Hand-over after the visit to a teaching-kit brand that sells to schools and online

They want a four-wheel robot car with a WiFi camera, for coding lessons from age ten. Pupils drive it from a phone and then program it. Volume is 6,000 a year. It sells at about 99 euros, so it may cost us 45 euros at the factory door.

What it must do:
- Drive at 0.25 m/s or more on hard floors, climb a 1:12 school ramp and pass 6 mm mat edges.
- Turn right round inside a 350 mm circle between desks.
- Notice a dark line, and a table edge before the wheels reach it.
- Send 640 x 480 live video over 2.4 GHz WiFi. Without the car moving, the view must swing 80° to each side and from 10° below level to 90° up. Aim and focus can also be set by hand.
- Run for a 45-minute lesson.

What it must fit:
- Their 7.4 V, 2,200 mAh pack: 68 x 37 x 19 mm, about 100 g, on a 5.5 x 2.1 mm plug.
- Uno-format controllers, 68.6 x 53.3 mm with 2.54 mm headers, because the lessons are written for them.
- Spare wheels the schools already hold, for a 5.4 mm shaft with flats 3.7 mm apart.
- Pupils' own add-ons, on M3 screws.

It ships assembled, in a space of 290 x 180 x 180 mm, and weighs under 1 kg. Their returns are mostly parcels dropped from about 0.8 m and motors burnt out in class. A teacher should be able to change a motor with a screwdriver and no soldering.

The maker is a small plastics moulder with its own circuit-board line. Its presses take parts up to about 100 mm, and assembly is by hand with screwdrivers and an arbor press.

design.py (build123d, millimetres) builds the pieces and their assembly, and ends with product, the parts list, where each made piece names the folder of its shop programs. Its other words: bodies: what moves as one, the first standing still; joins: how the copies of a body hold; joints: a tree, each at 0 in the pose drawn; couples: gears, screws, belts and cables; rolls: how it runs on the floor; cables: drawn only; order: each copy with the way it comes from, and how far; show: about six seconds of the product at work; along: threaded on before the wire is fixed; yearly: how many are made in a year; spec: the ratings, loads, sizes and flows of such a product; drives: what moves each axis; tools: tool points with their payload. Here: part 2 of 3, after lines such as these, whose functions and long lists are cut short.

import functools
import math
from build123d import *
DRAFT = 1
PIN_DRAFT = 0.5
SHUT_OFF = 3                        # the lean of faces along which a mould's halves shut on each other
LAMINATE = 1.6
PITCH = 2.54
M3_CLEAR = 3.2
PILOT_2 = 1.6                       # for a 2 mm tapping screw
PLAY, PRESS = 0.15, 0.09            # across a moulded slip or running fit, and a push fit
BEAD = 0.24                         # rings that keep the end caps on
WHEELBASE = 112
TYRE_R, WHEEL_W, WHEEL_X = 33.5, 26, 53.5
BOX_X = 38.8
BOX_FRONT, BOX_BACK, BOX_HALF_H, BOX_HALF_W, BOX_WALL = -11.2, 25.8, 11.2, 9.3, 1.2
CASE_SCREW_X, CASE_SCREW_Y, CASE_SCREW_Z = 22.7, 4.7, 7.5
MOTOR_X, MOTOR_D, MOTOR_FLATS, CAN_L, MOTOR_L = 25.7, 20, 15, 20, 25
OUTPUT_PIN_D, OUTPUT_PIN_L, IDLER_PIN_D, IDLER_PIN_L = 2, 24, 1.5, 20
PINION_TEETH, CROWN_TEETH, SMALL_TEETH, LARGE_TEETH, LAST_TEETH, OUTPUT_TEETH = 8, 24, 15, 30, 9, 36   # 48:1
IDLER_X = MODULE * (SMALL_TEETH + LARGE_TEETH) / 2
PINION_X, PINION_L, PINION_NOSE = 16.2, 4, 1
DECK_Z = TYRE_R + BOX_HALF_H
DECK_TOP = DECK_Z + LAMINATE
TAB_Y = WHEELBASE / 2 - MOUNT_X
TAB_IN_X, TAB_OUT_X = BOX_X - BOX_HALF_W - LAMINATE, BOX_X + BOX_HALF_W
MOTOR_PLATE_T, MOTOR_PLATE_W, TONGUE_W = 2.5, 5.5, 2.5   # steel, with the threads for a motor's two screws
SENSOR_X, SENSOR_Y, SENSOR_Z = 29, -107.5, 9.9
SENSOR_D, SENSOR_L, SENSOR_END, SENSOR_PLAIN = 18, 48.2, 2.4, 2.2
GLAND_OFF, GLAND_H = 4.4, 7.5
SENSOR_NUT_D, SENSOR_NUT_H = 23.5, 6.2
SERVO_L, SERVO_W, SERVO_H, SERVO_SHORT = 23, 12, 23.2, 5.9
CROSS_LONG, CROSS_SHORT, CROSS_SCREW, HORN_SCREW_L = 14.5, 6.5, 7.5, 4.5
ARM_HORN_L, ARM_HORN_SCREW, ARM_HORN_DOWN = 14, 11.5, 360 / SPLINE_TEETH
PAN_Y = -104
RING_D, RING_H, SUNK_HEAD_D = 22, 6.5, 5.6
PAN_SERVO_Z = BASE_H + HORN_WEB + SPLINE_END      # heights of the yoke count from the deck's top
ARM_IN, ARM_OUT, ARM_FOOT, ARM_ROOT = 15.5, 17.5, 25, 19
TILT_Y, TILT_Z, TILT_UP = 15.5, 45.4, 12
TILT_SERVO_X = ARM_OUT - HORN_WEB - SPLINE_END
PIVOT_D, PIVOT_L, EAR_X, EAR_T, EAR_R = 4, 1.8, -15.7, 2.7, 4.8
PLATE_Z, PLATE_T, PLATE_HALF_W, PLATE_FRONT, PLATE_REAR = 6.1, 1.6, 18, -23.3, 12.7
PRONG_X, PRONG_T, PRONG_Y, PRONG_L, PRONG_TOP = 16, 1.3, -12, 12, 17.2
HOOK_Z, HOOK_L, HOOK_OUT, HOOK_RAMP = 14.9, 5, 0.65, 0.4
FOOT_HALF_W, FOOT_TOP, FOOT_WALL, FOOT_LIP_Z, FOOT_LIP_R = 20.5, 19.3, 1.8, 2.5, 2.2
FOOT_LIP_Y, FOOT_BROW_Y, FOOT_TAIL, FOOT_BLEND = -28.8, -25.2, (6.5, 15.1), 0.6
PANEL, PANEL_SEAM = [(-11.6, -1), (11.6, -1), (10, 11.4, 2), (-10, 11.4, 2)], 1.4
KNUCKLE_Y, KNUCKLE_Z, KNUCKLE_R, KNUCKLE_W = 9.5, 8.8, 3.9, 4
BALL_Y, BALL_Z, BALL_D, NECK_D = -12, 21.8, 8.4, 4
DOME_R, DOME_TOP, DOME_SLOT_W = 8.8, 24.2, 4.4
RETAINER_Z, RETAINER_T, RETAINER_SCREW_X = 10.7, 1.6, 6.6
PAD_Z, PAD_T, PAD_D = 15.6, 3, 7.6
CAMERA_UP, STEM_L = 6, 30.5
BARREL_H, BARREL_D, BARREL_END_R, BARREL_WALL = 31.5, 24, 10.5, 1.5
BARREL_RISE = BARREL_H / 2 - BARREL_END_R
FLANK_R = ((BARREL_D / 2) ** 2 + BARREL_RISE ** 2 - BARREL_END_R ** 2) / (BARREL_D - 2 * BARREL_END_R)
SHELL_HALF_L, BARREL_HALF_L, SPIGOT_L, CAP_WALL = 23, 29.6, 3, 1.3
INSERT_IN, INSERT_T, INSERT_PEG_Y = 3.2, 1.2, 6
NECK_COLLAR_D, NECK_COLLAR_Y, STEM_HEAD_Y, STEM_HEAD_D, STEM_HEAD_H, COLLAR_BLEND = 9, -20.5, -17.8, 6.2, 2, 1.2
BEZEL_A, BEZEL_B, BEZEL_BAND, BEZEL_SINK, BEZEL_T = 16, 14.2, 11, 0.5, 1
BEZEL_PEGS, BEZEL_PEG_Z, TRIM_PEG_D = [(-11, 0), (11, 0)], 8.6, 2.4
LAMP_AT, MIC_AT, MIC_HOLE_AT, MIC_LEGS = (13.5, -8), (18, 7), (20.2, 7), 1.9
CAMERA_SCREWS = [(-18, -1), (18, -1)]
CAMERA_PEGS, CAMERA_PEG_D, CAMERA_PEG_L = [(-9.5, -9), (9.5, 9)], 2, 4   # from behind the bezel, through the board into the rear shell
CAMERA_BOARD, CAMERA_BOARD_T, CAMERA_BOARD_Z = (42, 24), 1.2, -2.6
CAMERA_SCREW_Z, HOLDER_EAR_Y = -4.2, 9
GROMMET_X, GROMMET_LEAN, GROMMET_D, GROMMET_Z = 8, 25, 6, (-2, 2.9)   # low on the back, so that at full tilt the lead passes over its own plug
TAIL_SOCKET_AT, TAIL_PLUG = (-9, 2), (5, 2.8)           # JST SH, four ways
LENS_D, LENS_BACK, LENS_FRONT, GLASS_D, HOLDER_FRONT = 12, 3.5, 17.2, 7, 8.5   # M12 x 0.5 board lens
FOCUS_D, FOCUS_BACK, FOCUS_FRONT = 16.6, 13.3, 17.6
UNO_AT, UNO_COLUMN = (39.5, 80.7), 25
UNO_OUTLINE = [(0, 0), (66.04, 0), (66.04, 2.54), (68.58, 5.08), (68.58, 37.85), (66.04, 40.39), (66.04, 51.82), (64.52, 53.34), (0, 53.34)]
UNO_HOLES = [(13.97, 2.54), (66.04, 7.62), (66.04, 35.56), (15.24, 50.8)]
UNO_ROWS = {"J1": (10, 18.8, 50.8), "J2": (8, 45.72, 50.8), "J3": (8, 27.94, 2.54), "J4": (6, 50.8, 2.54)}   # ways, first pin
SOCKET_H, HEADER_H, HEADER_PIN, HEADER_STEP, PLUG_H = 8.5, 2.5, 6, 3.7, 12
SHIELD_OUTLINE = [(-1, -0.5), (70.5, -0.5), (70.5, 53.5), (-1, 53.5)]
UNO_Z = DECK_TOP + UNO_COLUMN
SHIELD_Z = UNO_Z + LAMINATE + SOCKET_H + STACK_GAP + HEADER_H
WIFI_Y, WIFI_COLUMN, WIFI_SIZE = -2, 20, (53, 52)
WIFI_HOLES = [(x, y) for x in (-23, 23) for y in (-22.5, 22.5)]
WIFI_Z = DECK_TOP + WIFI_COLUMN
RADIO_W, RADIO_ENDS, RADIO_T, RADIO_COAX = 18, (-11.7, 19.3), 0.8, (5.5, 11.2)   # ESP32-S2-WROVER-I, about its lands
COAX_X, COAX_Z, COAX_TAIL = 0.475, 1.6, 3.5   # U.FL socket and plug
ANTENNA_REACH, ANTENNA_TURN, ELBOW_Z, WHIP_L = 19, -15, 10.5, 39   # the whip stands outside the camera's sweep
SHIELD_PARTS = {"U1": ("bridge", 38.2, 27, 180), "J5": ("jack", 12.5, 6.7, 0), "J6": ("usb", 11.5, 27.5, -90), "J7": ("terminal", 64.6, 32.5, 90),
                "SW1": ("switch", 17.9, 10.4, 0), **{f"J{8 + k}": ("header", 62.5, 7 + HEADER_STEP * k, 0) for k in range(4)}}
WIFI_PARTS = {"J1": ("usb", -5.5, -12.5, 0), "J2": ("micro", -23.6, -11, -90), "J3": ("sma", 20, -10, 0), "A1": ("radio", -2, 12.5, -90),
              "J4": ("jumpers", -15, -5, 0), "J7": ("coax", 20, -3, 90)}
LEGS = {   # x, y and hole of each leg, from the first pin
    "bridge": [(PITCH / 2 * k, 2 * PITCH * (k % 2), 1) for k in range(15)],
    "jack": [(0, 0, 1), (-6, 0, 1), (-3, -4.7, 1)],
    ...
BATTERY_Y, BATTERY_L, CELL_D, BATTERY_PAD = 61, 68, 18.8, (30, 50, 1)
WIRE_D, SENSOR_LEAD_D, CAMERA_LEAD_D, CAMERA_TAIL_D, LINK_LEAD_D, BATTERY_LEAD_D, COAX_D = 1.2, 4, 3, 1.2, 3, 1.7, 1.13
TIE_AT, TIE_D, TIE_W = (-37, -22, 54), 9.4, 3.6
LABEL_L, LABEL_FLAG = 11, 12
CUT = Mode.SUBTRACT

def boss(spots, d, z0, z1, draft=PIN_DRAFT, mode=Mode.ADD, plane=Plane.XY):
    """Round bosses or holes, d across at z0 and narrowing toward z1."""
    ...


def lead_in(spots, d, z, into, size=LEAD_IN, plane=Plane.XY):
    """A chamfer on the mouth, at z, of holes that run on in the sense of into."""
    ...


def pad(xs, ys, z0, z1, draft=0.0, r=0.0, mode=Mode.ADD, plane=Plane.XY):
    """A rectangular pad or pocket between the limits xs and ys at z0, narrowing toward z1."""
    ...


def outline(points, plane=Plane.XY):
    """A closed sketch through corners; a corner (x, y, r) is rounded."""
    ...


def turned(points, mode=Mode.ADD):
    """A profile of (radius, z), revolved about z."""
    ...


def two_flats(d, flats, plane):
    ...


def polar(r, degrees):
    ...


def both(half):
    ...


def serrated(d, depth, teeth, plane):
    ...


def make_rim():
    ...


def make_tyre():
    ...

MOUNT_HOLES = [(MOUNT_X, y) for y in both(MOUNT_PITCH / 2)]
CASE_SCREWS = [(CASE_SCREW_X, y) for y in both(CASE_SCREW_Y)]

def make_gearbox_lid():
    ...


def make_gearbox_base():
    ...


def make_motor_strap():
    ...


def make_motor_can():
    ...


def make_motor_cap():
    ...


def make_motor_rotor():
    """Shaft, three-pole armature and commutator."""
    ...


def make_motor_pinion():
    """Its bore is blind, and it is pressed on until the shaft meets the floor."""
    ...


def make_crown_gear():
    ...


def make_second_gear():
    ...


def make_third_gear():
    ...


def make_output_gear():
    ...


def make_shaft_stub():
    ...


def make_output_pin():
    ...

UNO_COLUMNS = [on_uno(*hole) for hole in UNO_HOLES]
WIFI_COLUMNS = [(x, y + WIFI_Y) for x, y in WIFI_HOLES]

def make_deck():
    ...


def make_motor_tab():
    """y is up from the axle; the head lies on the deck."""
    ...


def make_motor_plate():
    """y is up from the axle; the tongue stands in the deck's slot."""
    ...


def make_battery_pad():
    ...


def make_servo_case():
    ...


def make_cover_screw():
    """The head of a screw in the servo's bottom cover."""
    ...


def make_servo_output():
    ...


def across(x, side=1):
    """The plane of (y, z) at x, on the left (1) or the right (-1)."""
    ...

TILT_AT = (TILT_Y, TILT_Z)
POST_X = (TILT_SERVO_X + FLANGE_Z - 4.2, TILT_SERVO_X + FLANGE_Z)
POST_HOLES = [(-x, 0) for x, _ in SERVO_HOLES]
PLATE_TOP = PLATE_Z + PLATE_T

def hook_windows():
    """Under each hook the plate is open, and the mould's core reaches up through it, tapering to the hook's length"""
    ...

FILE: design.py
def make_platform():
    """The origin is on the tilt axis; z is square to the plate."""
    rear, front, notch = SERVO_SHORT + PLAY, SERVO_SHORT - SERVO_L - PLAY, KNUCKLE_Y - KNUCKLE_R - 0.6
    with BuildPart() as posts:
        for points in ([(rear, PLATE_Z), (rear + 0.1, -2.4, 0.8), (rear + 4.5, -2.4, 2), (PLATE_REAR - 0.5, PLATE_Z)],
                       [(front, PLATE_Z), (front - 0.1, -2.4, 0.8), (front - 4.5, -2.4, 2), (PLATE_FRONT + 0.5, PLATE_Z)]):
            extrude(outline(points, across(-5)), amount=10)
        pad((POST_X[0], POST_X[1] + 0.05), both(40), PLATE_Z, -5, PIN_DRAFT, mode=Mode.INTERSECT)
    with BuildPart() as ear:
        extrude(outline([(-8.8, PLATE_Z), (notch, PLATE_Z), polar(EAR_R, -2), polar(EAR_R, 208)], across(EAR_X + 1)), amount=-4)
        boss([(0, 0)], 2 * EAR_R, EAR_X + 1, EAR_X - 3, 0, plane=Plane.YZ)
        pad((EAR_X - EAR_T - 0.05, EAR_X + 0.05), both(40), PLATE_Z, -6, PIN_DRAFT, mode=Mode.INTERSECT)
    with BuildPart() as platform:
        side = [(PLATE_HALF_W, PLATE_FRONT, 2), (PLATE_HALF_W, notch), (PLATE_HALF_W - 2.2, notch), (PLATE_HALF_W - 2.2, PLATE_REAR, 2)]
        extrude(outline(side + [(-p[0], *p[1:]) for p in side[::-1]], Plane.XY.offset(PLATE_Z)), amount=PLATE_T)
        add([posts.part, ear.part])
        boss(POST_HOLES, PILOT_2, POST_X[0] - 1, POST_X[1] + 1, 0, CUT, Plane.YZ)
        boss([(0, 0)], PIVOT_D + 0.1, EAR_X + 1, EAR_X - PIVOT_L - 0.1, 0, CUT, Plane.YZ)
        for way in (1, -1):
            pad((way * PRONG_X, way * (PRONG_X + PRONG_T)), (PRONG_Y - PRONG_L / 2, PRONG_Y + PRONG_L / 2), PLATE_TOP, PRONG_TOP, PIN_DRAFT)
            # the barb's underside is a ramp, which draws the foot down on the plate and lets it go with a firm pull
            root, tip = HOOK_Z - 0.1, HOOK_Z - 0.1 + HOOK_RAMP
            barb = [(PRONG_X + 0.3, root), (PRONG_X, root), (PRONG_X - HOOK_OUT, tip), (PRONG_X - HOOK_OUT, tip + 0.3), (PRONG_X + 0.3, PRONG_TOP)]
            extrude(outline([(way * x, z) for x, z in barb], Plane.XZ.offset(-PRONG_Y)), amount=HOOK_L / 2, both=True)
        for xs, ys in hook_windows():
            pad(xs, ys, PLATE_Z, PLATE_TOP, SHUT_OFF, mode=CUT)
    return platform.part


def foot_line(inset):
    """The foot's outside from the lip's edge to the tail as (y, z), or its inside."""
    return [(FOOT_LIP_Y + inset, FOOT_LIP_Z), (FOOT_BROW_Y + 0.8 * inset, FOOT_TOP - inset, 5 - inset), (BALL_Y + 7, FOOT_TOP - inset, 30 - inset),
            (FOOT_TAIL[0] - 0.35 * inset, FOOT_TAIL[1] - 0.95 * inset)]


RIB_X = (PRONG_X - 1.8, PRONG_X - 0.15)
RIB_SLOT = ((PRONG_Y - HOOK_L / 2 - 0.15, PRONG_Y + HOOK_L / 2 + 0.15), (HOOK_Z, PRONG_TOP - 0.3))
RETAINER_SCREWS = [(x, BALL_Y) for x in both(RETAINER_SCREW_X)]
KNUCKLE_AT = (KNUCKLE_Y, KNUCKLE_Z)


def knuckle_arm():
    return [(KNUCKLE_Y + y, KNUCKLE_Z + z) for y, z in ((-8.5, 7.3), (-4, 6.3), (2.6, 2.9), (0, 0), (0.2 - KNUCKLE_R, 0.8), (-5.3, 4.3))]


def knuckle_gap():
    with BuildPart() as gap:
        pad(both(FOOT_HALF_W - KNUCKLE_W + 0.5), both(40), FOOT_LIP_Z, 30, SHUT_OFF)
    return gap.part


def dome_slot():
    """Open to the front, where the stem's neck may lean."""
    with BuildPart() as slot:
        pad(both(DOME_SLOT_W / 2), (BALL_Z + 0.6, BALL_Z + 9), -BALL_Y, DOME_R - BALL_Y, r=DOME_SLOT_W / 2 - 0.2, plane=Plane.XZ)
    return slot.part


def make_camera_foot():
    """In the platform's frame."""
    under = FOOT_TOP - FOOT_WALL
    lip = Plane((0, *foot_line(0)[0]), x_dir=(1, 0, 0), z_dir=(0, FOOT_LIP_Z - FOOT_TOP, FOOT_BROW_Y - FOOT_LIP_Y))
    slot = dome_slot()
    rims = [lip.offset(z) * offset(outline(PANEL), grow, kind=Kind.INTERSECTION) for z, grow in ((0.02, PANEL_SEAM), (-0.2, 0.2))]
    with BuildPart() as seam:   # its outer flank is a ramp, which draws from the mould
        loft(rims, ruled=True)
        extrude(outline(PANEL, lip), amount=1, both=True, mode=CUT)
    gap = knuckle_gap()
    with BuildPart() as dome:
        turned([(0, under + 0.5), (DOME_R + 0.4, under + 0.5), (DOME_R - 1.6, DOME_TOP, 4.8), (0, DOME_TOP)])
        with Locations((0, 0, BALL_Z)):
            Sphere(BALL_D / 2 + 0.03, mode=CUT)
    with BuildPart() as knuckles:
        extrude(outline(knuckle_arm(), across(0)), amount=FOOT_HALF_W + 1, both=True)
        pad(both(FOOT_HALF_W), both(40), FOOT_LIP_Z, 30, DRAFT, mode=Mode.INTERSECT)
        boss([KNUCKLE_AT], 2 * KNUCKLE_R, -FOOT_HALF_W, FOOT_HALF_W, 0, plane=Plane.YZ)
        add(gap, mode=CUT)
    with BuildPart() as outside:
        extrude(outline(foot_line(0) + [(FOOT_TAIL[0], 30), (FOOT_LIP_Y, 30)], across(0)), amount=FOOT_HALF_W + 1, both=True)
    with BuildPart() as foot:
        extrude(outline(foot_line(0) + foot_line(FOOT_WALL)[::-1], across(0)), amount=FOOT_HALF_W + 1, both=True)
        extrude(outline(PANEL, lip.offset(-0.2)), amount=0.5)   # name panel
        lean = (30 - FOOT_LIP_Z) * math.tan(math.radians(DRAFT))
        front_view = [(FOOT_HALF_W, FOOT_LIP_Z, FOOT_LIP_R), (FOOT_HALF_W - lean, 30), (lean - FOOT_HALF_W, 30), (-FOOT_HALF_W, FOOT_LIP_Z, FOOT_LIP_R)]
        extrude(outline(front_view, Plane.XZ), amount=40, both=True, mode=Mode.INTERSECT)
        fillet([e for e in foot.edges() if abs((e @ 0.5).X) > FOOT_HALF_W - 1 and outside.part.distance_to(e @ 0.5) < 0.01], FOOT_BLEND)
        add(seam.part, mode=CUT)
        add(knuckles.part)
        for side in (1, -1):
            pad([side * x for x in RIB_X], (PRONG_Y - 7.5, PRONG_Y + 7.5), under + 0.3, PLATE_TOP, PIN_DRAFT)
            pad(*RIB_SLOT, side * (RIB_X[0] - 0.5), side * (RIB_X[1] + 0.5), mode=CUT, plane=Plane.YZ)
        boss([KNUCKLE_AT], 4, -FOOT_HALF_W, FOOT_HALF_W, 0, CUT, Plane.YZ)
        with Locations((0, BALL_Y)):
            add(dome.part)
        add(slot, mode=CUT)
        boss(RETAINER_SCREWS, 4.3, under + 0.3, RETAINER_Z + RETAINER_T, DRAFT)
        boss([(0, BALL_Y)], BALL_D + 0.2, under - 1, BALL_Z, DRAFT, CUT)
        boss(RETAINER_SCREWS, PILOT_2, RETAINER_Z, FOOT_TOP + 0.3, 0, CUT)
    return foot.part


def make_ball_retainer():
    with BuildPart() as retainer:
        with BuildSketch():
            SlotCenterToCenter(2 * RETAINER_SCREW_X, 5.4)
            Circle(5)
        extrude(amount=RETAINER_T)
        boss([(0, 0)], BALL_D - 0.2, RETAINER_T, PAD_Z - RETAINER_Z)
        boss([(0, 0)], BALL_D - 3, 0, PAD_Z - RETAINER_Z - RETAINER_T, DRAFT, CUT)
        boss([(x, 0) for x in both(RETAINER_SCREW_X)], 2.2, 0, RETAINER_T, 0, CUT)
    return retainer.part


def make_friction_pad():
    with BuildPart() as rubber:
        boss([(0, 0)], PAD_D, 0, PAD_T, 0)
    return rubber.part


# ---------------------------------------------------------------- camera
UPRIGHT = Plane(origin=(0, 0, 0), x_dir=(1, 0, 0), z_dir=(0, 1, 0))
STEM_CORE = (3.4, 6)
BOARD_FACE = CAMERA_BOARD_Z + CAMERA_BOARD_T
GROMMET_AT = Vector(GROMMET_X, *polar(FLANK_R - BARREL_WALL / 2, -90 - GROMMET_LEAN)) + Vector(0, 0, FLANK_R - BARREL_D / 2)   # in the middle of the wall


def stem_head(play=0.0):
    """Two flats keep the camera from turning on its stem."""
    extrude(two_flats(STEM_HEAD_D + 2 * play, NECK_D + 2 * play, UPRIGHT.offset(STEM_HEAD_Y - play)), amount=STEM_HEAD_H + 2 * play, mode=CUT if play else Mode.ADD)


def make_ball_stem():
    with BuildPart() as stem:
        with Locations((0, -STEM_L, 0)):
            Sphere(BALL_D / 2, rotation=(90, 0, 0))
        boss([(0, 0)], NECK_D, -STEM_L, STEM_HEAD_Y, 0, plane=UPRIGHT)
        fillet(stem.edges().filter_by(GeomType.CIRCLE).filter_by(lambda e: abs(e.radius - NECK_D / 2) < 0.01).sort_by(Axis.Y)[0], 0.6)
        stem_head()
        boss([(0, 0)], STEM_CORE[0], -STEM_L - BALL_D / 2, -STEM_L - BALL_D / 2 + STEM_CORE[1], DRAFT, CUT, UPRIGHT)
    return stem.part


def oval(inset, x):
    """The barrel's section of four arcs, at x."""
    half_d = BARREL_D / 2
    meet = math.degrees(math.atan2(FLANK_R - half_d, BARREL_RISE))
    y, z = polar(BARREL_END_R - inset, meet)
    y += BARREL_RISE
    with BuildSketch(across(x)) as sketch:
        with BuildLine():
            for k in (1, -1):
                ThreePointArc((k * y, -k * z), (k * (BARREL_H / 2 - inset), 0), (k * y, k * z))
                ThreePointArc((k * y, k * z), (0, k * (half_d - inset)), (-k * y, k * z))
        make_face()
    return sketch.sketch


def barrel(inset, half_length, mode=Mode.ADD):
    extrude(oval(inset, 0), amount=half_length, both=True, mode=mode)


def shell_room():
    with BuildPart() as room:
        barrel(BARREL_WALL, SHELL_HALF_L - 1.3)
        pad(both(SHELL_HALF_L - 1.3), both(20), 0, 14, DRAFT, mode=Mode.INTERSECT)
        barrel(2 * CAP_WALL, BARREL_HALF_L)
    return room.part


def cap_ring(x, less=0.0, mode=Mode.ADD):
    """A bead round the shells' spigot, and the groove in the cap that drops over it."""
    for reach in both(0.6):
        extrude(oval(CAP_WALL - BEAD + less / 2, x), amount=reach, taper=24, mode=mode)


@functools.cache
def shell_half():
    """The front half of the barrel, with a spigot at each end and half of the stem's collar."""
    with BuildPart() as spigots:
        barrel(CAP_WALL, SHELL_HALF_L + SPIGOT_L)
        for x in both(SHELL_HALF_L + SPIGOT_L / 2):
            cap_ring(x)
        pad(both(SHELL_HALF_L + SPIGOT_L), both(20), 0, 14, SHUT_OFF, mode=Mode.INTERSECT)
    room = shell_room()
    with BuildPart() as half:
        barrel(0, SHELL_HALF_L)
        boss([(0, 0)], NECK_COLLAR_D, NECK_COLLAR_Y, -12, 0, plane=UPRIGHT)
        fillet(half.edges().filter_by(GeomType.BSPLINE), COLLAR_BLEND)
        pad(both(SHELL_HALF_L), (NECK_COLLAR_Y, 20), 0, 14, DRAFT, mode=Mode.INTERSECT)
        add(spigots.part)
        add(room, mode=CUT)
        boss([(0, 0)], NECK_D + 0.04, NECK_COLLAR_Y, STEM_HEAD_Y, 0, CUT, UPRIGHT)
        stem_head(0.03)
        boss([(0, 0)], NECK_D - 0.4, STEM_HEAD_Y, STEM_HEAD_Y + STEM_HEAD_H + 0.4, 0, CUT, UPRIGHT)   # room for the stem's gate scar
    return half.part


def bezel_blank(play, inner, outer):
    """The bezel's outline, between two insets of the barrel."""
    with BuildPart() as blank:
        with BuildSketch(Plane.XY.offset(1.5 - play)):
            Ellipse(BEZEL_A + play, BEZEL_B + play)
            with Locations((0, 12)):
                Rectangle(2 * (BEZEL_BAND + play), 12)
            with Locations(LAMP_AT):
                Circle(3.6 + play)
        extrude(amount=14)
        barrel(outer, 30, Mode.INTERSECT)
        barrel(inner, 30, CUT)
    return blank.part


def inside_shell(spots, d, z):
    """Bosses that stand on the inside of a shell and end at z."""
    with BuildPart() as bosses:
        boss(spots, d + 0.2, BARREL_D / 2, z)
        barrel(BARREL_WALL / 2, 30, Mode.INTERSECT)
    return bosses.part


def make_front_shell():
    recess, posts = bezel_blank(0.1, BEZEL_SINK, -1), inside_shell(CAMERA_SCREWS, 4.2, BOARD_FACE)
    seats, stands = inside_shell(BEZEL_PEGS, 4.2, BEZEL_PEG_Z), inside_shell(CAMERA_PEGS, 3.2, BOARD_FACE)
    with BuildPart() as shell:
        add([shell_half(), posts, seats, stands])
        boss(CAMERA_PEGS, CAMERA_PEG_D, BOARD_FACE, BOARD_FACE - CAMERA_PEG_L)
        chamfer([e for f in shell.faces().group_by(Axis.Z)[0] for e in f.edges()], 0.4)
        add(recess, mode=CUT)
        boss([(0, 0)], LENS_D + 0.6, 0, BARREL_D, 0, CUT)
        boss([LAMP_AT], 3.3, 0, BARREL_D, 0, CUT)
        boss([MIC_HOLE_AT], 1.4, 0, BARREL_D, 0, CUT)
        boss(BEZEL_PEGS, TRIM_PEG_D + PLAY, 0, BARREL_D, 0, CUT)
        boss(CAMERA_SCREWS, PILOT_2 + 0.05, CAMERA_BOARD_Z, BARREL_D / 2 - BARREL_WALL, mode=CUT)
    return shell.part


def make_rear_shell():
    """It lies turned half round about y."""
    screws, pegs, lead = ([(-x, y) for x, y in spots] for spots in (CAMERA_SCREWS, CAMERA_PEGS, [(GROMMET_AT.X, GROMMET_AT.Y)]))
    posts, sockets = inside_shell(screws, 6.4, -CAMERA_BOARD_Z), inside_shell(pegs, 4.2, -CAMERA_BOARD_Z + 0.1)
    with BuildPart() as shell:
        add([shell_half(), posts, sockets])
        boss(pegs, CAMERA_PEG_D + 0.1, -CAMERA_BOARD_Z, 8, mode=CUT)
        lead_in(pegs, CAMERA_PEG_D + 0.1, -CAMERA_BOARD_Z + 0.1, 1)
        boss(screws, 4.3, BARREL_D / 2 + 1, -CAMERA_SCREW_Z, mode=CUT)
        boss(screws, 2.2, 0, BARREL_D, 0, CUT)
        boss(lead, GROMMET_D, 0, BARREL_D, 0, CUT)   # the lead's plug passes through
    return shell.part


def make_bezel():
    blank = bezel_blank(0, BEZEL_SINK, BEZEL_SINK - BEZEL_T)
    with BuildPart() as bezel:
        add(blank)
        boss(BEZEL_PEGS, TRIM_PEG_D, BEZEL_PEG_Z, BARREL_D / 2, 0)
        boss([(0, 0)], LENS_D + 0.6, 0, BARREL_D, 0, CUT)
        boss([LAMP_AT], 3.3, 0, BARREL_D, 0, CUT)
    return bezel.part


CAP_L = BARREL_HALF_L - SHELL_HALF_L
CAP_FLOOR = CAP_L - INSERT_T - 0.2
INSERT_PEGS = [(y, 0) for y in both(INSERT_PEG_Y)]


def make_end_cap():
    """x runs outward from the shells' shoulder."""
    with BuildPart() as cap:
        extrude(oval(0, 0), amount=CAP_L, taper=2)
        fillet(cap.faces().sort_by(Axis.X)[-1].edges(), 2.2)
        chamfer(cap.faces().sort_by(Axis.X)[0].edges(), 0.2)
        extrude(oval(CAP_WALL + PRESS / 2, 0), amount=SPIGOT_L, mode=CUT)
        extrude(oval(CAP_WALL + PRESS / 2, SPIGOT_L), amount=CAP_FLOOR - CAP_WALL - SPIGOT_L, taper=15, mode=CUT)
        fillet(cap.faces().sort_by_distance((CAP_FLOOR - CAP_WALL, 0, 0))[0].edges(), CAP_WALL / 2)
        cap_ring(SPIGOT_L / 2, PRESS, CUT)
        extrude(oval(INSERT_IN - 0.1, CAP_FLOOR), amount=2, mode=CUT)
        boss(INSERT_PEGS, TRIM_PEG_D + PLAY, 0, CAP_L, 0, CUT, Plane.YZ)
    return cap.part


def make_end_insert():
    with BuildPart() as insert:
        extrude(oval(INSERT_IN, CAP_FLOOR), amount=INSERT_T, taper=2)
        fillet(insert.faces().sort_by(Axis.X)[-1].edges(), 0.5)
        boss(INSERT_PEGS, TRIM_PEG_D, CAP_FLOOR - 2.2, CAP_FLOOR, 0, plane=Plane.YZ)
        chamfer([e for f in insert.faces().group_by(Axis.X)[0] for e in f.edges()], 0.3)
    return insert.part


def make_focus_ring():
    bore = (LENS_D + PLAY) / 2
    with BuildPart() as ring:
        turned([(bore + 0.3, FOCUS_BACK), (FOCUS_D / 2, FOCUS_BACK), (FOCUS_D / 2 - 0.2, FOCUS_FRONT - 0.6, 0.6),
                (bore + 0.4, FOCUS_FRONT), (bore, FOCUS_FRONT - 0.4), (bore, FOCUS_BACK + 0.3)])
    return ring.part


def make_lens():
    with BuildPart() as lens:
        turned([(2.8, LENS_BACK), (LENS_D / 2 - 0.3, LENS_BACK), (LENS_D / 2, LENS_BACK + 0.3), (LENS_D / 2, LENS_FRONT), (LENS_D / 2 - 0.8, LENS_FRONT),
                (GLASS_D / 2 - 0.4, LENS_FRONT - 0.8), (GLASS_D / 2 - 0.4, LENS_FRONT - 1.2), (GLASS_D / 2, LENS_FRONT - 1.4), (GLASS_D / 2, LENS_FRONT - 2.2), (2.8, LENS_FRONT - 2.2)])
    return lens.part


def make_lens_glass():
    with BuildPart() as glass:
        turned([(0, LENS_FRONT - 2.2), (GLASS_D / 2, LENS_FRONT - 2.2), (GLASS_D / 2, LENS_FRONT - 1.4),
                (GLASS_D / 2 - 0.4, LENS_FRONT - 1.2), (1.5, LENS_FRONT - 0.7, 5), (0, LENS_FRONT - 0.7)])
    return glass.part


def make_lens_holder():
    with BuildPart() as holder:
        pad(both(7), both(7), BOARD_FACE, BOARD_FACE + 3.8, r=1)
        pad(both(2), both(HOLDER_EAR_Y + 2), BOARD_FACE, BOARD_FACE + 4.6, r=1.9)
        boss([(0, 0)], LENS_D + 2, BOARD_FACE + 3.8, HOLDER_FRONT, 0)
        pad(both(6), both(6), BOARD_FACE, BOARD_FACE + 2.8, mode=CUT)
        boss([(0, 0)], LENS_D, BOARD_FACE, HOLDER_FRONT, 0, CUT)
    return holder.part


def make_camera_board():
    """The board of a bought camera module, with its video chip and the keyed socket on its back."""
    (wide, high), mouth = TAIL_PLUG, tail_plug_nose(-0.02)
    with BuildPart() as board:
        pad(both(CAMERA_BOARD[0] / 2), both(CAMERA_BOARD[1] / 2), CAMERA_BOARD_Z, BOARD_FACE, r=2)
        boss(CAMERA_SCREWS + CAMERA_PEGS, 2.2, CAMERA_BOARD_Z, BOARD_FACE, 0, CUT)
        for (x, y), apart, d in ((LAMP_AT, PITCH, 0.9), (MIC_AT, MIC_LEGS, 0.65)):
            boss([(x + u, y) for u in both(apart / 2)], d, CAMERA_BOARD_Z, BOARD_FACE, 0, CUT)
        pad((-15, -10), (4, 9), BOARD_FACE, BOARD_FACE + 0.9)
        x, y = TAIL_SOCKET_AT
        pad((x - 4.3, x), (y - wide / 2 - 0.5, y + wide / 2 + 0.5), CAMERA_BOARD_Z, CAMERA_BOARD_Z - high - 0.1)
        add(mouth, mode=CUT)
    return board.part


def tail_plug_nose(grow):
    """It lies off the middle of the socket, so that it enters one way up."""
    x, y = TAIL_SOCKET_AT
    with BuildPart() as nose:
        pad((x - 3, x), [y + v for v in both(TAIL_PLUG[0] / 2 - 0.2 + grow)], CAMERA_BOARD_Z - 0.8 + grow, CAMERA_BOARD_Z - 2.5 - grow)
    return nose.part


def make_tail_plug():
    (x, y), nose = TAIL_SOCKET_AT, tail_plug_nose(0)
    with BuildPart() as plug:
        pad((x, x + 2), [y + v for v in both(TAIL_PLUG[0] / 2)], CAMERA_BOARD_Z - 0.2, CAMERA_BOARD_Z - 0.2 - TAIL_PLUG[1])
        add(nose)
    return plug.part


def make_microphone():
    """On long legs, close behind its hole."""
    with BuildPart() as capsule:
        boss([(0, 0)], 6, 6.4, 8.6, 0)
        boss([(x, 0) for x in both(MIC_LEGS / 2)], 0.45, -2.2, 6.4, 0)
    return capsule.part


def make_lamp():
    flange = 7.6
    with BuildPart() as lamp:
        turned([(0, flange - 1), (1.9, flange - 1), (1.9, flange), (1.5, flange), (1.5, flange + 5.4, 1.45), (0, flange + 5.4)])
        boss([(x, 0) for x in both(PITCH / 2)], 0.5, -2.2, flange - 1, 0)
    return lamp.part


def make_camera_grommet():
    """The moulded strain relief of the camera's lead, waisted in the rear shell."""
    bore, waist, (inner, outer) = CAMERA_LEAD_D / 2, GROMMET_D / 2, GROMMET_Z
    under, over = -BARREL_WALL / 2 - 0.25, BARREL_WALL / 2
    with BuildPart() as grommet:
        turned([(bore, inner), (waist + 0.7, inner), (waist + 0.7, under), (waist, under), (waist, over), (waist + 0.6, over), (bore + 0.8, outer), (bore, outer)])
    return grommet.part


# ---------------------------------------------------------------- boards
def drill(holes):
    for d in {hole[2] for hole in holes}:
        boss([hole[:2] for hole in holes if hole[2] == d], d, -1, 3, 0, CUT)


def on_board(part):
    return Location((part[1], part[2], LAMINATE), (0, 0, part[3]))


def leg_holes(parts):
    return [(*tuple((on_board(part) * Location((x, y))).position)[:2], d) for part in parts.values() for x, y, d in LEGS[part[0]]]


def row_holes():
    return [(u + PITCH * k, v, 1) for ways, u, v in UNO_ROWS.values() for k in range(ways)]


def make_controller():
    with BuildPart() as board:
        extrude(outline(UNO_OUTLINE), amount=LAMINATE)
        drill([(u, v, M3_CLEAR) for u, v in UNO_HOLES] + row_holes())
    return board.part


def make_shield():
    with BuildPart() as board:
        extrude(outline([(u, v, 1) for u, v in SHIELD_OUTLINE]), amount=LAMINATE)
        drill(row_holes() + leg_holes(SHIELD_PARTS))
    return board.part

def make_wifi_board():
    with BuildPart() as board:
        pad(both(WIFI_SIZE[0] / 2), both(WIFI_SIZE[1] / 2), 0, LAMINATE, r=2)
        drill([(x, y, M3_CLEAR) for x, y in WIFI_HOLES] + leg_holes(WIFI_PARTS))
    return board.part


# ---------------------------------------------------------------- bought parts on the boards, from their first pin
def legs(kind, top=0.5):
    for d in {leg[2] for leg in LEGS[kind]}:
        boss([leg[:2] for leg in LEGS[kind] if leg[2] == d], d - 0.25, -LAMINATE - 0.7, top, 0)


def square_pins(ways, z0, z1, side=0.64, mode=Mode.ADD):
    with BuildSketch(Plane.XY.offset(z0)) as sketch:
        with Locations(*[(PITCH * k, 0) for k in range(ways)]):
            Rectangle(side, side)
    extrude(sketch.sketch, amount=z1 - z0, mode=mode)


def strip(ways, z0, z1):
    pad((-PITCH / 2, PITCH * (ways - 0.5)), both(PITCH / 2), z0, z1, r=0.3)


def make_socket_strip(ways):
    with BuildPart() as socket:
        strip(ways, 0, SOCKET_H)
        square_pins(ways, -LAMINATE - 1, 0)
        square_pins(ways, SOCKET_H - HEADER_PIN - 0.3, SOCKET_H, 0.62, CUT)
    return socket.part


def make_pin_strip(ways):
    with BuildPart() as header:
        strip(ways, 0, HEADER_H)
        square_pins(ways, -LAMINATE - 1, HEADER_H + HEADER_PIN)
    return header.part


def make_lead_plug():
    with BuildPart() as plug:
        strip(3, 0, PLUG_H)
        square_pins(3, 0, HEADER_PIN + 0.3, 0.62, CUT)
        square_pins(3, PLUG_H - 2, PLUG_H, 1.7, CUT)
        for k in range(3):
            pad((PITCH * k - 0.7, PITCH * k + 0.7), (-2, -1), 3, 7, mode=CUT)
    return plug.part


def make_jumper_header():
    with BuildPart() as header:
        pad((-PITCH / 2, 1.5 * PITCH), (-1.5 * PITCH, PITCH / 2), 0, HEADER_H, r=0.3)
        for x, y, _ in LEGS["jumpers"]:
            pad((x - 0.32, x + 0.32), (y - 0.32, y + 0.32), -LAMINATE - 1, HEADER_H + HEADER_PIN)
    return header.part


def make_jumper():
    with BuildPart() as jumper:
        pad((-1.2, PITCH + 1.2), both(1.2), 0, HEADER_PIN, r=0.3)
        square_pins(2, 0, HEADER_PIN, 0.62, CUT)
    return jumper.part


BRIDGE_MID, BRIDGE_FACE, BRIDGE_TAB, BRIDGE_LOW = 7 * PITCH / 2, 5.2, (8.1, 9.6), 1


def make_bridge_body():
    with BuildPart() as body:
        pad((BRIDGE_MID - 10, BRIDGE_MID + 10), (BRIDGE_FACE, BRIDGE_TAB[0]), BRIDGE_LOW, BRIDGE_LOW + 10.5)
        boss([(BRIDGE_MID + x, BRIDGE_LOW + 5) for x in both(8)], 2.2, -BRIDGE_FACE, -BRIDGE_FACE - 0.3, 0, CUT, Plane.XZ)
    return body.part


def make_bridge_frame():
    """Multiwatt 15: the bare tab and the staggered legs."""
    with BuildPart() as frame:
        side = [(10, BRIDGE_LOW - 0.5), (10, 15.8), (7.8, 18)]
        extrude(outline([(BRIDGE_MID + x, z) for x, z in side] + [(BRIDGE_MID - x, z) for x, z in side[::-1]], Plane.XZ.offset(-BRIDGE_TAB[0])), amount=BRIDGE_TAB[0] - BRIDGE_TAB[1])
        boss([(BRIDGE_MID, 15)], 3.8, -BRIDGE_TAB[0], -BRIDGE_TAB[1], 0, CUT, Plane.XZ)
        legs("bridge", BRIDGE_LOW - 0.2)
        for x, y, _ in LEGS["bridge"]:
            pad((x - 0.35, x + 0.35), (y, BRIDGE_TAB[0]), BRIDGE_LOW - 0.5, BRIDGE_LOW)
    return frame.part


TERMINAL_WIRE_Z = 3


def make_terminal_block():
    with BuildPart() as block:
        extrude(outline([(-4.3, 0), (3.1, 0), (3.1, 6), (2, 9), (-2.4, 9), (-4.3, 5.4)], across(-2)), amount=14.5)
        for x, _, _ in LEGS["terminal"]:
            pad((x - 1.2, x + 1.2), (-5, 1), TERMINAL_WIRE_Z - 1.7, TERMINAL_WIRE_Z + 1.7, mode=CUT)
            boss([(x, -0.2)], 2.8, 7.2, 9, 0, CUT)
            pad((x - 1.2, x + 1.2), (-0.45, 0.05), 6.6, 7.2, mode=CUT)
        for y in (-1.6, 1.6):   # tongues and grooves, by which such blocks are ganged
            pad((12.5, 12.9), (y - 0.4, y + 0.4), 0, 5.5)
            pad((-2, -1.6), (y - 0.45, y + 0.45), 0, 5.6, mode=CUT)
        legs("terminal")
    return block.part


JACK_MOUTH, JACK_Z = -13.7, 6.5


def make_power_jack():
    """5.5 x 2.1 mm barrel socket."""
    with BuildPart() as jack:
        pad((JACK_MOUTH, JACK_MOUTH + 3.5), both(4.5), 0, 11, r=0.4)
        pad((JACK_MOUTH + 3.5, 0.7), both(4), 0, JACK_Z)
        boss([(0, JACK_Z)], 7.9, JACK_MOUTH + 3.5, 0.7, 0, plane=Plane.YZ)
        pad((-4, -2), (-5.1, -4), 0, 4)
        boss([(0, JACK_Z)], 5.5, JACK_MOUTH, JACK_MOUTH + 9.5, 0, CUT, Plane.YZ)
        legs("jack")
    return jack.part


def strain_relief(spot, d, z0, z1, plane):
    """A tapered sleeve with ribs."""
    step = (z1 - z0) / 7
    boss([spot], d - 1, z0, z1, 5, plane=plane)
    for k in (0, 2, 4, 6):
        boss([spot], d - 0.2 * k, z0 + k * step, z0 + (k + 1) * step, 5, plane=plane)


def make_power_plug():
    """Right-angled; its lead leaves toward -y."""
    with BuildPart() as plug:
        boss([(0, JACK_Z)], 9, JACK_MOUTH - 10, JACK_MOUTH, 0, plane=Plane.YZ)
        fillet(plug.faces().sort_by(Axis.X)[0].edges(), 2)
        boss([(0, JACK_Z)], 5.5, JACK_MOUTH, JACK_MOUTH + 9, 0, plane=Plane.YZ)
        strain_relief((JACK_MOUTH - 5.5, JACK_Z), 7, 3, 11, Plane.XZ)
    return plug.part


USB_MID, USB_MOUTH, USB_Z = 3.5, -13, 3.9


def make_usb_socket():
    """USB type A."""
    with BuildPart() as socket:
        pad((USB_MID - 6.6, USB_MID + 6.6), (USB_Z - 2.9, USB_Z + 2.9), -1.2, -USB_MOUTH, r=0.6, plane=Plane.XZ)
        pad((USB_MID - 7.2, USB_MID + 7.2), (USB_Z - 3.5, USB_Z + 3.5), -USB_MOUTH - 0.4, -USB_MOUTH, r=0.8, plane=Plane.XZ)
        pad((USB_MID - 7, USB_MID + 7), (-3.8, 1.2), 0, 1.6)
        pad((USB_MID - 6, USB_MID + 6), (USB_Z - 2.23, USB_Z + 2.23), 4, -USB_MOUTH, mode=CUT, plane=Plane.XZ)
        for x in both(3):   # spring fingers
            pad((USB_MID + x - 1, USB_MID + x + 1), (-11, -5), USB_Z + 2.5, USB_Z + 3, mode=CUT)
        for x in both(6.6):   # and one in each side
            pad((USB_MID + x - 0.35, USB_MID + x + 0.35), (-11.5, -5), USB_Z - 1.3, USB_Z + 1.3, mode=CUT)
            pad((USB_MID + x * 0.93, USB_MID + x), (-10.8, -5), USB_Z - 0.7, USB_Z + 0.7)
        legs("usb")
    return socket.part


def make_usb_plug(length, bent):
    """Its lead leaves straight back, or toward -x if it is bent."""
    with BuildPart() as plug:
        pad((USB_MID - 7.5, USB_MID + 7.5), (USB_Z - 3.75, USB_Z + 3.75), -USB_MOUTH + 0.5, -USB_MOUTH + length, r=2, plane=Plane.XZ)
        fillet(plug.faces().sort_by(Axis.Y)[0].edges(), 1.5)
        pad((USB_MID - 6, USB_MID + 6), (USB_Z - 2.25, USB_Z + 2.25), 4.3, -USB_MOUTH + 1, plane=Plane.XZ)
        if bent:
            strain_relief((USB_MOUTH - length / 2, USB_Z), 6, USB_MID - 7, USB_MID - 13, Plane.YZ)
        else:
            strain_relief((USB_MID, USB_Z), 6.2, -USB_MOUTH + length - 0.5, -USB_MOUTH + length + 6, Plane.XZ)
    return plug.part


MICRO_MOUTH, MICRO_Z = -3.2, 1.3


def make_micro_socket():
    with BuildPart() as socket:
        pad(both(3.75), (0, 2 * MICRO_Z), -2.1, -MICRO_MOUTH, r=0.7, plane=Plane.XZ)
        pad(both(3.43), (MICRO_Z - 0.88, MICRO_Z + 0.88), -0.6, -MICRO_MOUTH, r=0.5, mode=CUT, plane=Plane.XZ)
        legs("micro", 0.3)
    return socket.part


def make_micro_plug():
    """Right-angled; its lead leaves toward -x."""
    with BuildPart() as plug:
        pad(both(5.2), (MICRO_Z - 3, MICRO_Z + 3), -MICRO_MOUTH + 0.8, -MICRO_MOUTH + 10, r=2, plane=Plane.XZ)
        pad(both(3.43), (MICRO_Z - 0.9, MICRO_Z + 0.9), -0.4, -MICRO_MOUTH + 1, r=0.5, plane=Plane.XZ)
        strain_relief((MICRO_MOUTH - 6, MICRO_Z), 5.4, -5, -11, Plane.YZ)
    return plug.part


def make_switch():
    with BuildPart() as switch:
        pad((-1.7, 6.7), (-7.2, 1.2), 0, 8.5, r=0.4)
        legs("switch")
    return switch.part


def make_switch_button():
    with BuildPart() as button:
        pad((0.5, 4.5), (-5, -1), 8.5, 10.5)
        pad((1, 4), (-4.1, -1.9), 10.5, 13.5)
    return button.part


def coax_socket(x, y, z):
    pad((x - 1.3, x + 1.3), (y - 1.3, y + 1.3), z, z + 0.35)
    boss([(x, y)], 2, z + 0.35, z + 1.25, 0)


def make_radio():
    """Castellated WiFi module, with a tin can and the socket for the antenna's pigtail."""
    with BuildPart() as radio:
        pad(both(RADIO_W / 2), RADIO_ENDS, 0, RADIO_T)
        pad(both(RADIO_W / 2 - 1.1), (RADIO_ENDS[0] + 1.1, RADIO_COAX[1] - 2.2), RADIO_T, 3.3, r=0.6)
        coax_socket(*RADIO_COAX, RADIO_T)
    return radio.part


def make_coax_socket():
    with BuildPart() as socket:
        coax_socket(COAX_X, 0, 0)
    return socket.part


def make_coax_plug():
    with BuildPart() as plug:
        boss([(0, 0)], 3, 0.35, 2.5, 0)
        boss([(0, COAX_Z)], 1.5, 1.1, COAX_TAIL, 0, plane=Plane.YZ)
        boss([(0, 0)], 1.98, 0.35, 1.4, 0, CUT)
    return plug.part


SMA_D, SMA_THREAD = 6.35, (3, 7)


def make_sma_socket():
    with BuildPart() as socket:
        pad(both(3.3), both(3.3), 0, 1.7)
        boss([(0, 0)], 5.3, 1.7, SMA_THREAD[0], 0)
        boss([(0, 0)], SMA_D, *SMA_THREAD, 0)
        legs("sma")
    return socket.part


def make_antenna_elbow():
    with BuildPart() as elbow:
        with BuildSketch(Plane.XY.offset(SMA_THREAD[0])):
            RegularPolygon(4, 6, major_radius=False)
        extrude(amount=4.6)
        for x in (0, ANTENNA_REACH):
            pad((x - 3.2, x + 3.2), both(3.2), ELBOW_Z - 3, ELBOW_Z + 3, r=0.5)
        boss([(0, ELBOW_Z)], 5.4, 3, ANTENNA_REACH - 3, 0, plane=Plane.YZ)
        with BuildSketch(across(8)):
            with Locations((0, ELBOW_Z)):
                RegularPolygon(4, 6, major_radius=False)
        extrude(amount=5.5)
        boss([(0, 0)], SMA_D, *SMA_THREAD, 0, CUT)
    return elbow.part


def make_antenna_whip():
    grooves = [p for z in (WHIP_L - 9, WHIP_L - 6) for p in ((3.3, z), (2.9, z + 0.4), (3.3, z + 0.8))]
    with BuildPart() as whip:
        turned([(0, 0), (3.8, 0), *grooves, (3.2, WHIP_L, 2.6), (0, WHIP_L)])
    return whip.part


# ---------------------------------------------------------------- other bought parts
def make_battery():
    with BuildPart() as pack:
        with BuildSketch(Plane.XZ):
            with Locations((0, CELL_D / 2)):
                SlotOverall(2 * CELL_D - 0.4, CELL_D)
        extrude(amount=BATTERY_L / 2, both=True)
        fillet([e for end in (0, -1) for e in pack.faces().sort_by(Axis.Y)[end].edges()], 1.5)
    return pack.part


def make_sensor_barrel():
    r, start, end = SENSOR_D / 2, SENSOR_END + SENSOR_PLAIN, SENSOR_L - SENSOR_END
    turns, nuts = int(end - start), (DECK_Z - SENSOR_NUT_H - SENSOR_Z - 0.5, DECK_TOP + SENSOR_NUT_H - SENSOR_Z)
    with BuildPart() as body:
        with BuildSketch(Plane.XZ):
            with BuildLine():
                # the thread is drawn as rings, and plain at its major diameter under the nuts
                grooves = [p for z in (start + k for k in range(turns)) if not nuts[0] < z + 0.25 < nuts[1] for p in ((r, z), (r - 0.5, z + 0.3), (r - 0.5, z + 0.5), (r, z + 0.8))]
                Polyline((0, SENSOR_END), (r, SENSOR_END), *grooves, (r, end), (0, end), close=True)
            make_face()
        revolve(axis=Axis.Z)
    return body.part


def make_sensor_window():
    with BuildPart() as window:
        turned([(0, 0), (SENSOR_D / 2 - 0.6, 0, 0.5), (SENSOR_D / 2 - 0.6, SENSOR_END), (0, SENSOR_END)])
    return window.part


def make_sensor_tail():
    """With the cable's gland, the lamp and the trimmer."""
    with BuildPart() as tail:
        boss([(0, 0)], SENSOR_D - 1.2, SENSOR_L - SENSOR_END, SENSOR_L, 0)
        boss([(GLAND_OFF, 0)], 7.2, SENSOR_L, SENSOR_L + GLAND_H, 3)
        with Locations((-2, -3.6, SENSOR_L + 0.3)):
            Sphere(1.6)
        boss([(-3, 3.2)], 3.6, SENSOR_L, SENSOR_L - 1.2, 0, CUT)
        pad((-4.4, -1.6), (2.9, 3.5), SENSOR_L - 1.8, SENSOR_L, mode=CUT)
    return tail.part


def make_sensor_nut():
    with BuildPart() as nut:
        extrude(serrated(SENSOR_NUT_D, 0.35, 60, Plane.XY), amount=3)
        with BuildSketch(Plane.XY.offset(3)):
            RegularPolygon(10.6, 8, major_radius=False, rotation=22.5)
        extrude(amount=SENSOR_NUT_H - 3)
        boss([(0, 0)], SENSOR_D, 0, SENSOR_NUT_H, 0, CUT)
    return nut.part


def make_sensor_label():
    """A flag of film, wrapped round the lead."""
    with BuildPart() as label:
        boss([(0, 0)], SENSOR_LEAD_D + 0.6, 0, LABEL_L, 0)
        pad((0, SENSOR_LEAD_D / 2 + LABEL_FLAG), both(0.15), 0, LABEL_L)
        boss([(0, 0)], SENSOR_LEAD_D + 0.1, 0, LABEL_L, 0, CUT)
    return label.part


def make_cable_tie():
    with BuildPart() as tie:
        boss([(0, 0)], TIE_D + 2, 0, TIE_W, 0)
        pad((TIE_D / 2, TIE_D / 2 + 4), (-3.5, 1), -0.6, TIE_W + 0.6, r=0.6)
        boss([(0, 0)], TIE_D, -1, TIE_W + 1, 0, CUT)
    return tie.part


STUD_L, COLUMN_TAP = 6, 8


def make_column(height, stud_d=3):
    with BuildPart() as column:
        with BuildSketch():
            RegularPolygon(2.75, 6, major_radius=False, rotation=30)
        extrude(amount=height)
        turned([(0, height), (stud_d / 2, height), (stud_d / 2, height + STUD_L - 0.4), (1.1, height + STUD_L), (0, height + STUD_L)])
        boss([(0, 0)], 3, 0, COLUMN_TAP, 0, CUT)
    return column.part


def make_screw(d, length, tapping=False):
    """Pan head with a cross recess."""
    head_r, head_h = (0.95 * d, 0.83 * d) if tapping else ({1.6: 1.6, 2: 2, 3: 2.8}[d], 0.8 * d)
    tip = [(0.1 * d, -length), (d / 2, -length + 0.8 * d)] if tapping else [(0.38 * d, -length), (d / 2, -length + 0.12 * d)]
    with BuildPart() as screw:
        turned([(0, -length), *tip, (d / 2, 0), (head_r, 0), (head_r, head_h, 0.55 * head_h), (0, head_h)])
        for long, short in ((0.5 * d, 0.11 * d), (0.11 * d, 0.5 * d)):
            pad(both(long), both(short), 0.45 * head_h, head_h, mode=CUT)
    return screw.part


def make_sunk_screw(d, length):
    """Countersunk, with a cross recess; z is 0 where the cone is widest."""
    head_r, rim = SUNK_HEAD_D / 2, 0.25
    with BuildPart() as screw:
        turned([(0, rim - length), (0.38 * d, rim - length), (d / 2, rim - length + 0.12 * d), (d / 2, d / 2 - head_r), (head_r, 0), (head_r - 0.1, rim), (0, rim)])
        for long, short in ((0.5 * d, 0.11 * d), (0.11 * d, 0.5 * d)):
            pad(both(long), both(short), -0.9, rim, mode=CUT)
    return screw.part


def make_nut():
    with BuildPart() as nut:
        with BuildSketch():
            RegularPolygon(2.75, 6, major_radius=False)
        extrude(amount=2.4)
        turned([(1.5, 0), (2.7, 0), (3.3, 0.4), (3.3, 2), (2.7, 2.4), (1.5, 2.4)], Mode.INTERSECT)
    return nut.part


def make_dowel(d, length):
    with BuildPart() as dowel:
        boss([(0, 0)], d, 0, length, 0)
        chamfer(dowel.edges().filter_by(GeomType.CIRCLE), d / 10)
    return dowel.part


# ---------------------------------------------------------------- where things stand
CORNERS = {"front right": (-1, -1, 55), "front left": (1, -1, 0), "rear right": (-1, 1, 35), "rear left": (1, 1, 30)}   # side, end, the wheel's turn
STAGES = (-OUTPUT_TEETH / LAST_TEETH, -LARGE_TEETH / SMALL_TEETH, -LARGE_TEETH / SMALL_TEETH, CROWN_TEETH / PINION_TEETH)
FLIP = Location((0, 0, 0), (180, 0, 0))


def frame(origin, x_dir, z_dir):
    return Location(Plane(origin, x_dir=x_dir, z_dir=z_dir))


def spin(degrees):
    return Location((0, 0, 0), (0, 0, degrees))


def point(place, *xyz):
    return [round(v, 3) for v in (place * Location(xyz)).position]


def way(place, *xyz):
    return [round(v, 5) for v in (place * Location(xyz)).position - place.position]


def gear_turn(corner, stages):
    """How far the gear so many stages up from the wheel stands turned."""
    return (CORNERS[corner][2] + 90 * CORNERS[corner][0] * CORNERS[corner][1]) * math.prod(STAGES[:stages])


BOXES = {name: frame((side * BOX_X, end * WHEELBASE / 2, TYRE_R), (0, -end, 0), (side, 0, 0)) for name, (side, end, _) in CORNERS.items()}
WHEELS = [box * Pos(0, 0, WHEEL_X - BOX_X) * spin(gear_turn(name, 0)) for name, box in BOXES.items()]
TABS = [frame((side * (x + LAMINATE / 2) - LAMINATE / 2, end * TAB_Y, TYRE_R), (0, 1, 0), (1, 0, 0)) for side, end, _ in CORNERS.values() for x in (TAB_IN_X, TAB_OUT_X)]
MOTOR_PLATES = [frame((side * (TAB_IN_X - MOTOR_PLATE_T / 2) - MOTOR_PLATE_T / 2, end * TAB_Y, TYRE_R), (0, 1, 0), (1, 0, 0)) for side, end, _ in CORNERS.values()]
SENSORS = [Location((side * SENSOR_X, SENSOR_Y, SENSOR_Z), (0, 0, 90 - 90 * side)) for side in (-1, 1)]
PAN = Pos(0, PAN_Y, DECK_TOP)
PAN_SERVO = PAN * frame((0, 0, PAN_SERVO_Z), (0, -1, 0), (0, 0, -1))
TILT = PAN * Location((0, *TILT_AT), (-TILT_UP, 0, 0))
TILT_SERVO = TILT * frame((TILT_SERVO_X, 0, 0), (0, -1, 0), (1, 0, 0))
ARM_HORN = PAN * frame((ARM_OUT, *TILT_AT), (0, *polar(1, 180 + ARM_HORN_DOWN)), (-1, 0, 0))
TILT_OUTPUT = PAN * frame((TILT_SERVO_X, *TILT_AT), (0, -1, 0), (1, 0, 0))
BALL = TILT * Pos(0, BALL_Y, BALL_Z)
CAMERA = BALL * Rot(90 - CAMERA_UP, 0, 0) * Pos(0, STEM_L, 0)
CAMERA_BACK = CAMERA * Rot(0, 180, 0)
GROMMET = CAMERA * Location(GROMMET_AT, (180 - GROMMET_LEAN, 0, 0))
CAMERA_ENDS = [shell * Pos(SHELL_HALF_L, 0, 0) for shell in (CAMERA, CAMERA_BACK)]
UNO = Pos(*UNO_AT, UNO_Z) * spin(180)
SHIELD = Pos(*UNO_AT, SHIELD_Z) * spin(180)
WIFI = Pos(0, WIFI_Y, WIFI_Z)
ON_SHIELD = {ref: SHIELD * on_board(part) for ref, part in SHIELD_PARTS.items()}
ON_WIFI = {ref: WIFI * on_board(part) for ref, part in WIFI_PARTS.items()}
LEAD_HEADERS = [ON_SHIELD[f"J{8 + k}"] for k in range(4)]
ANTENNA = ON_WIFI["J3"] * spin(ANTENNA_TURN)
COAX_PLUGS = [ON_WIFI["A1"] * Pos(*RADIO_COAX, RADIO_T) * spin(120), ON_WIFI["J7"] * Pos(COAX_X, 0, 0) * spin(-25)]
CAMERA_PLUG_L, LINK_PLUG_L = 15, 11
LABELS = [Location(Plane((side * (SENSOR_X + GLAND_OFF), *at), x_dir=Vector(to).cross(Vector(facing)), z_dir=to))
          for side, at, to, facing in ((-1, (-104, 76.5), (0, 0.55, 0.83), (1, 0.7, 0)), (1, (-101.6, 76.4), (0, 0.8, 0.6), (1, 0, 0)))]
TIE = frame(TIE_AT, (-1, 0, 0), (0, 1, 0))


def rows(ways, board, under=False):
    return [board * Pos(u, v, 0 if under else LAMINATE) * (FLIP if under else Location()) for n, u, v in UNO_ROWS.values() if n == ways]


if __name__ == "__main__":
    rim, tyre, tab, motor_plate = make_rim(), make_tyre(), make_motor_tab(), make_motor_plate()
    box_base, box_lid, strap = make_gearbox_base(), make_gearbox_lid(), make_motor_strap()
    can, motor_cap, rotor, pinion = make_motor_can(), make_motor_cap(), make_motor_rotor(), make_motor_pinion()
    crown, second, third, output, stub = make_crown_gear(), make_second_gear(), make_third_gear(), make_output_gear(), make_shaft_stub()
    output_pin, idler_pin = make_output_pin(), make_dowel(IDLER_PIN_D, IDLER_PIN_L)
    long_screw, short_screw, spline_screw = make_screw(3, 25), make_screw(3, 8), make_screw(2, 5)
    screw_12, screw_8, horn_screw = make_screw(2, 12, True), make_screw(2, 8, True), make_screw(1.5, HORN_SCREW_L, True)
    sunk_screw, cover_screw, coax_plug = make_sunk_screw(3, 8), make_cover_screw(), make_coax_plug()
    nut, tall_column, short_column = make_nut(), make_column(UNO_COLUMN), make_column(WIFI_COLUMN)
    sensor_barrel, sensor_window, sensor_tail, sensor_nut = make_sensor_barrel(), make_sensor_window(), make_sensor_tail(), make_sensor_nut()
    servo_case, servo_output, end_cap, end_insert = make_servo_case(), make_servo_output(), make_end_cap(), make_end_insert()
    sockets = {ways: make_socket_strip(ways) for ways in (6, 8, 10)}
    headers = {ways: make_pin_strip(ways) for ways in (3, 6, 8, 10)}
    usb_socket, lead_plug, jumper, sensor_label = make_usb_socket(), make_lead_plug(), make_jumper(), make_sensor_label()
    assembly = Compound(children=[
        Pos(0, 0, DECK_Z) * make_deck(),  # Deck-1
        *[place * tab for place in TABS],  # Motor tab
        *[place * rim for place in WHEELS],  # Rim
        *[place * tyre for place in WHEELS],  # Tyre
        *[box * FLIP * box_base for box in BOXES.values()],  # Gearbox base
        *[box * box_lid for box in BOXES.values()],  # Gearbox lid
        *[box * strap for box in BOXES.values()],  # Motor strap
        *[box * Pos(MOTOR_X, 0, 0) * can for box in BOXES.values()],  # Motor can
        *[box * Pos(MOTOR_X, 0, 0) * motor_cap for box in BOXES.values()],  # Motor cap
        *[box * Pos(MOTOR_X, 0, 0) * rotor for box in BOXES.values()],  # Motor rotor
        *[box * frame((PINION_X, 0, 0), (0, 0, -1), (1, 0, 0)) * spin(gear_turn(name, 4)) * pinion for name, box in BOXES.items()],  # Motor pinion
        *[box * Pos(IDLER_X, 0, 0) * spin(gear_turn(name, 3)) * crown for name, box in BOXES.items()],  # Crown gear
        *[box * spin(gear_turn(name, 2)) * second for name, box in BOXES.items()],  # Second gear
        *[box * Pos(IDLER_X, 0, 0) * spin(gear_turn(name, 1)) * third for name, box in BOXES.items()],  # Third gear
        *[box * spin(gear_turn(name, 0)) * output for name, box in BOXES.items()],  # Output gear
        *[box * spin(gear_turn(name, 0)) * FLIP * stub for name, box in BOXES.items()],  # Shaft stub
        *[box * output_pin for box in BOXES.values()],  # Output pin
        *[box * Pos(IDLER_X, 0, -IDLER_PIN_L / 2) * idler_pin for box in BOXES.values()],  # Idler pin
        *[box * Pos(*at, CASE_SCREW_Z) * screw_12 for box in BOXES.values() for at in CASE_SCREWS],  # Case screw
        *[box * Pos(*at, BOX_HALF_W + LAMINATE) * long_screw for box in BOXES.values() for at in MOUNT_HOLES],  # Motor screw
        *[place * motor_plate for place in MOTOR_PLATES],  # Motor plate
        *[Pos(*at, DECK_TOP) * tall_column for at in UNO_COLUMNS[:3]],  # Tall column
        Pos(*UNO_COLUMNS[3], DECK_TOP) * make_column(UNO_COLUMN, 2.9),  # Peg column-1
        *[Pos(*at, DECK_TOP) * short_column for at in WIFI_COLUMNS],  # Short column
        *[Pos(*at, DECK_Z) * FLIP * short_screw for at in UNO_COLUMNS + WIFI_COLUMNS],  # Column screw
        *[Pos(*at, z + LAMINATE) * spin(30) * nut for spots, z in ((UNO_COLUMNS[:3], UNO_Z), (WIFI_COLUMNS, WIFI_Z)) for at in spots],  # Column nut
        Pos(0, BATTERY_Y, DECK_TOP) * make_battery_pad(),  # Battery pad-1
        Pos(0, BATTERY_Y, DECK_TOP + BATTERY_PAD[2]) * make_battery(),  # Battery-1
        UNO * make_controller(),  # Controller-1
        *[place * sockets[6] for place in rows(6, UNO)],  # Six-way socket
        *[place * sockets[8] for place in rows(8, UNO)],  # Eight-way socket
        *[place * sockets[10] for place in rows(10, UNO)],  # Ten-way socket
        SHIELD * make_shield(),  # Shield-1
        *[place * headers[6] for place in rows(6, SHIELD, True)],  # Six-way header
        *[place * headers[8] for place in rows(8, SHIELD, True)],  # Eight-way header
        *[place * headers[10] for place in rows(10, SHIELD, True)],  # Ten-way header
        *[place * headers[3] for place in LEAD_HEADERS],  # Lead header
        *[place * Pos(0, 0, HEADER_H) * lead_plug for place in LEAD_HEADERS],  # Lead plug
        ON_SHIELD["U1"] * make_bridge_body(),  # Motor driver-1
        ON_SHIELD["U1"] * make_bridge_frame(),  # Motor driver tab-1
        ON_SHIELD["J7"] * make_terminal_block(),  # Terminal block-1
        ON_SHIELD["J5"] * make_power_jack(),  # Power jack-1
        ON_SHIELD["J5"] * make_power_plug(),  # Power plug-1
        ON_SHIELD["SW1"] * make_switch(),  # Power switch-1
        ON_SHIELD["SW1"] * make_switch_button(),  # Power button-1
        *[place * usb_socket for place in (ON_SHIELD["J6"], ON_WIFI["J1"])],  # USB socket
        ON_SHIELD["J6"] * make_usb_plug(LINK_PLUG_L, True),  # Link plug-1
        WIFI * make_wifi_board(),  # WiFi board-1
        ON_WIFI["J1"] * make_usb_plug(CAMERA_PLUG_L, False),  # Camera plug-1
        ON_WIFI["J2"] * make_micro_socket(),  # Micro socket-1
        ON_WIFI["J2"] * make_micro_plug(),  # Micro plug-1
        ON_WIFI["J4"] * make_jumper_header(),  # Jumper header-1
        *[ON_WIFI["J4"] * Pos(0, y, HEADER_H) * jumper for y in (0, -PITCH)],  # Jumper
        ON_WIFI["A1"] * make_radio(),  # Radio module-1
        ON_WIFI["J7"] * make_coax_socket(),  # Coax socket-1
        *[place * coax_plug for place in COAX_PLUGS],  # Coax plug
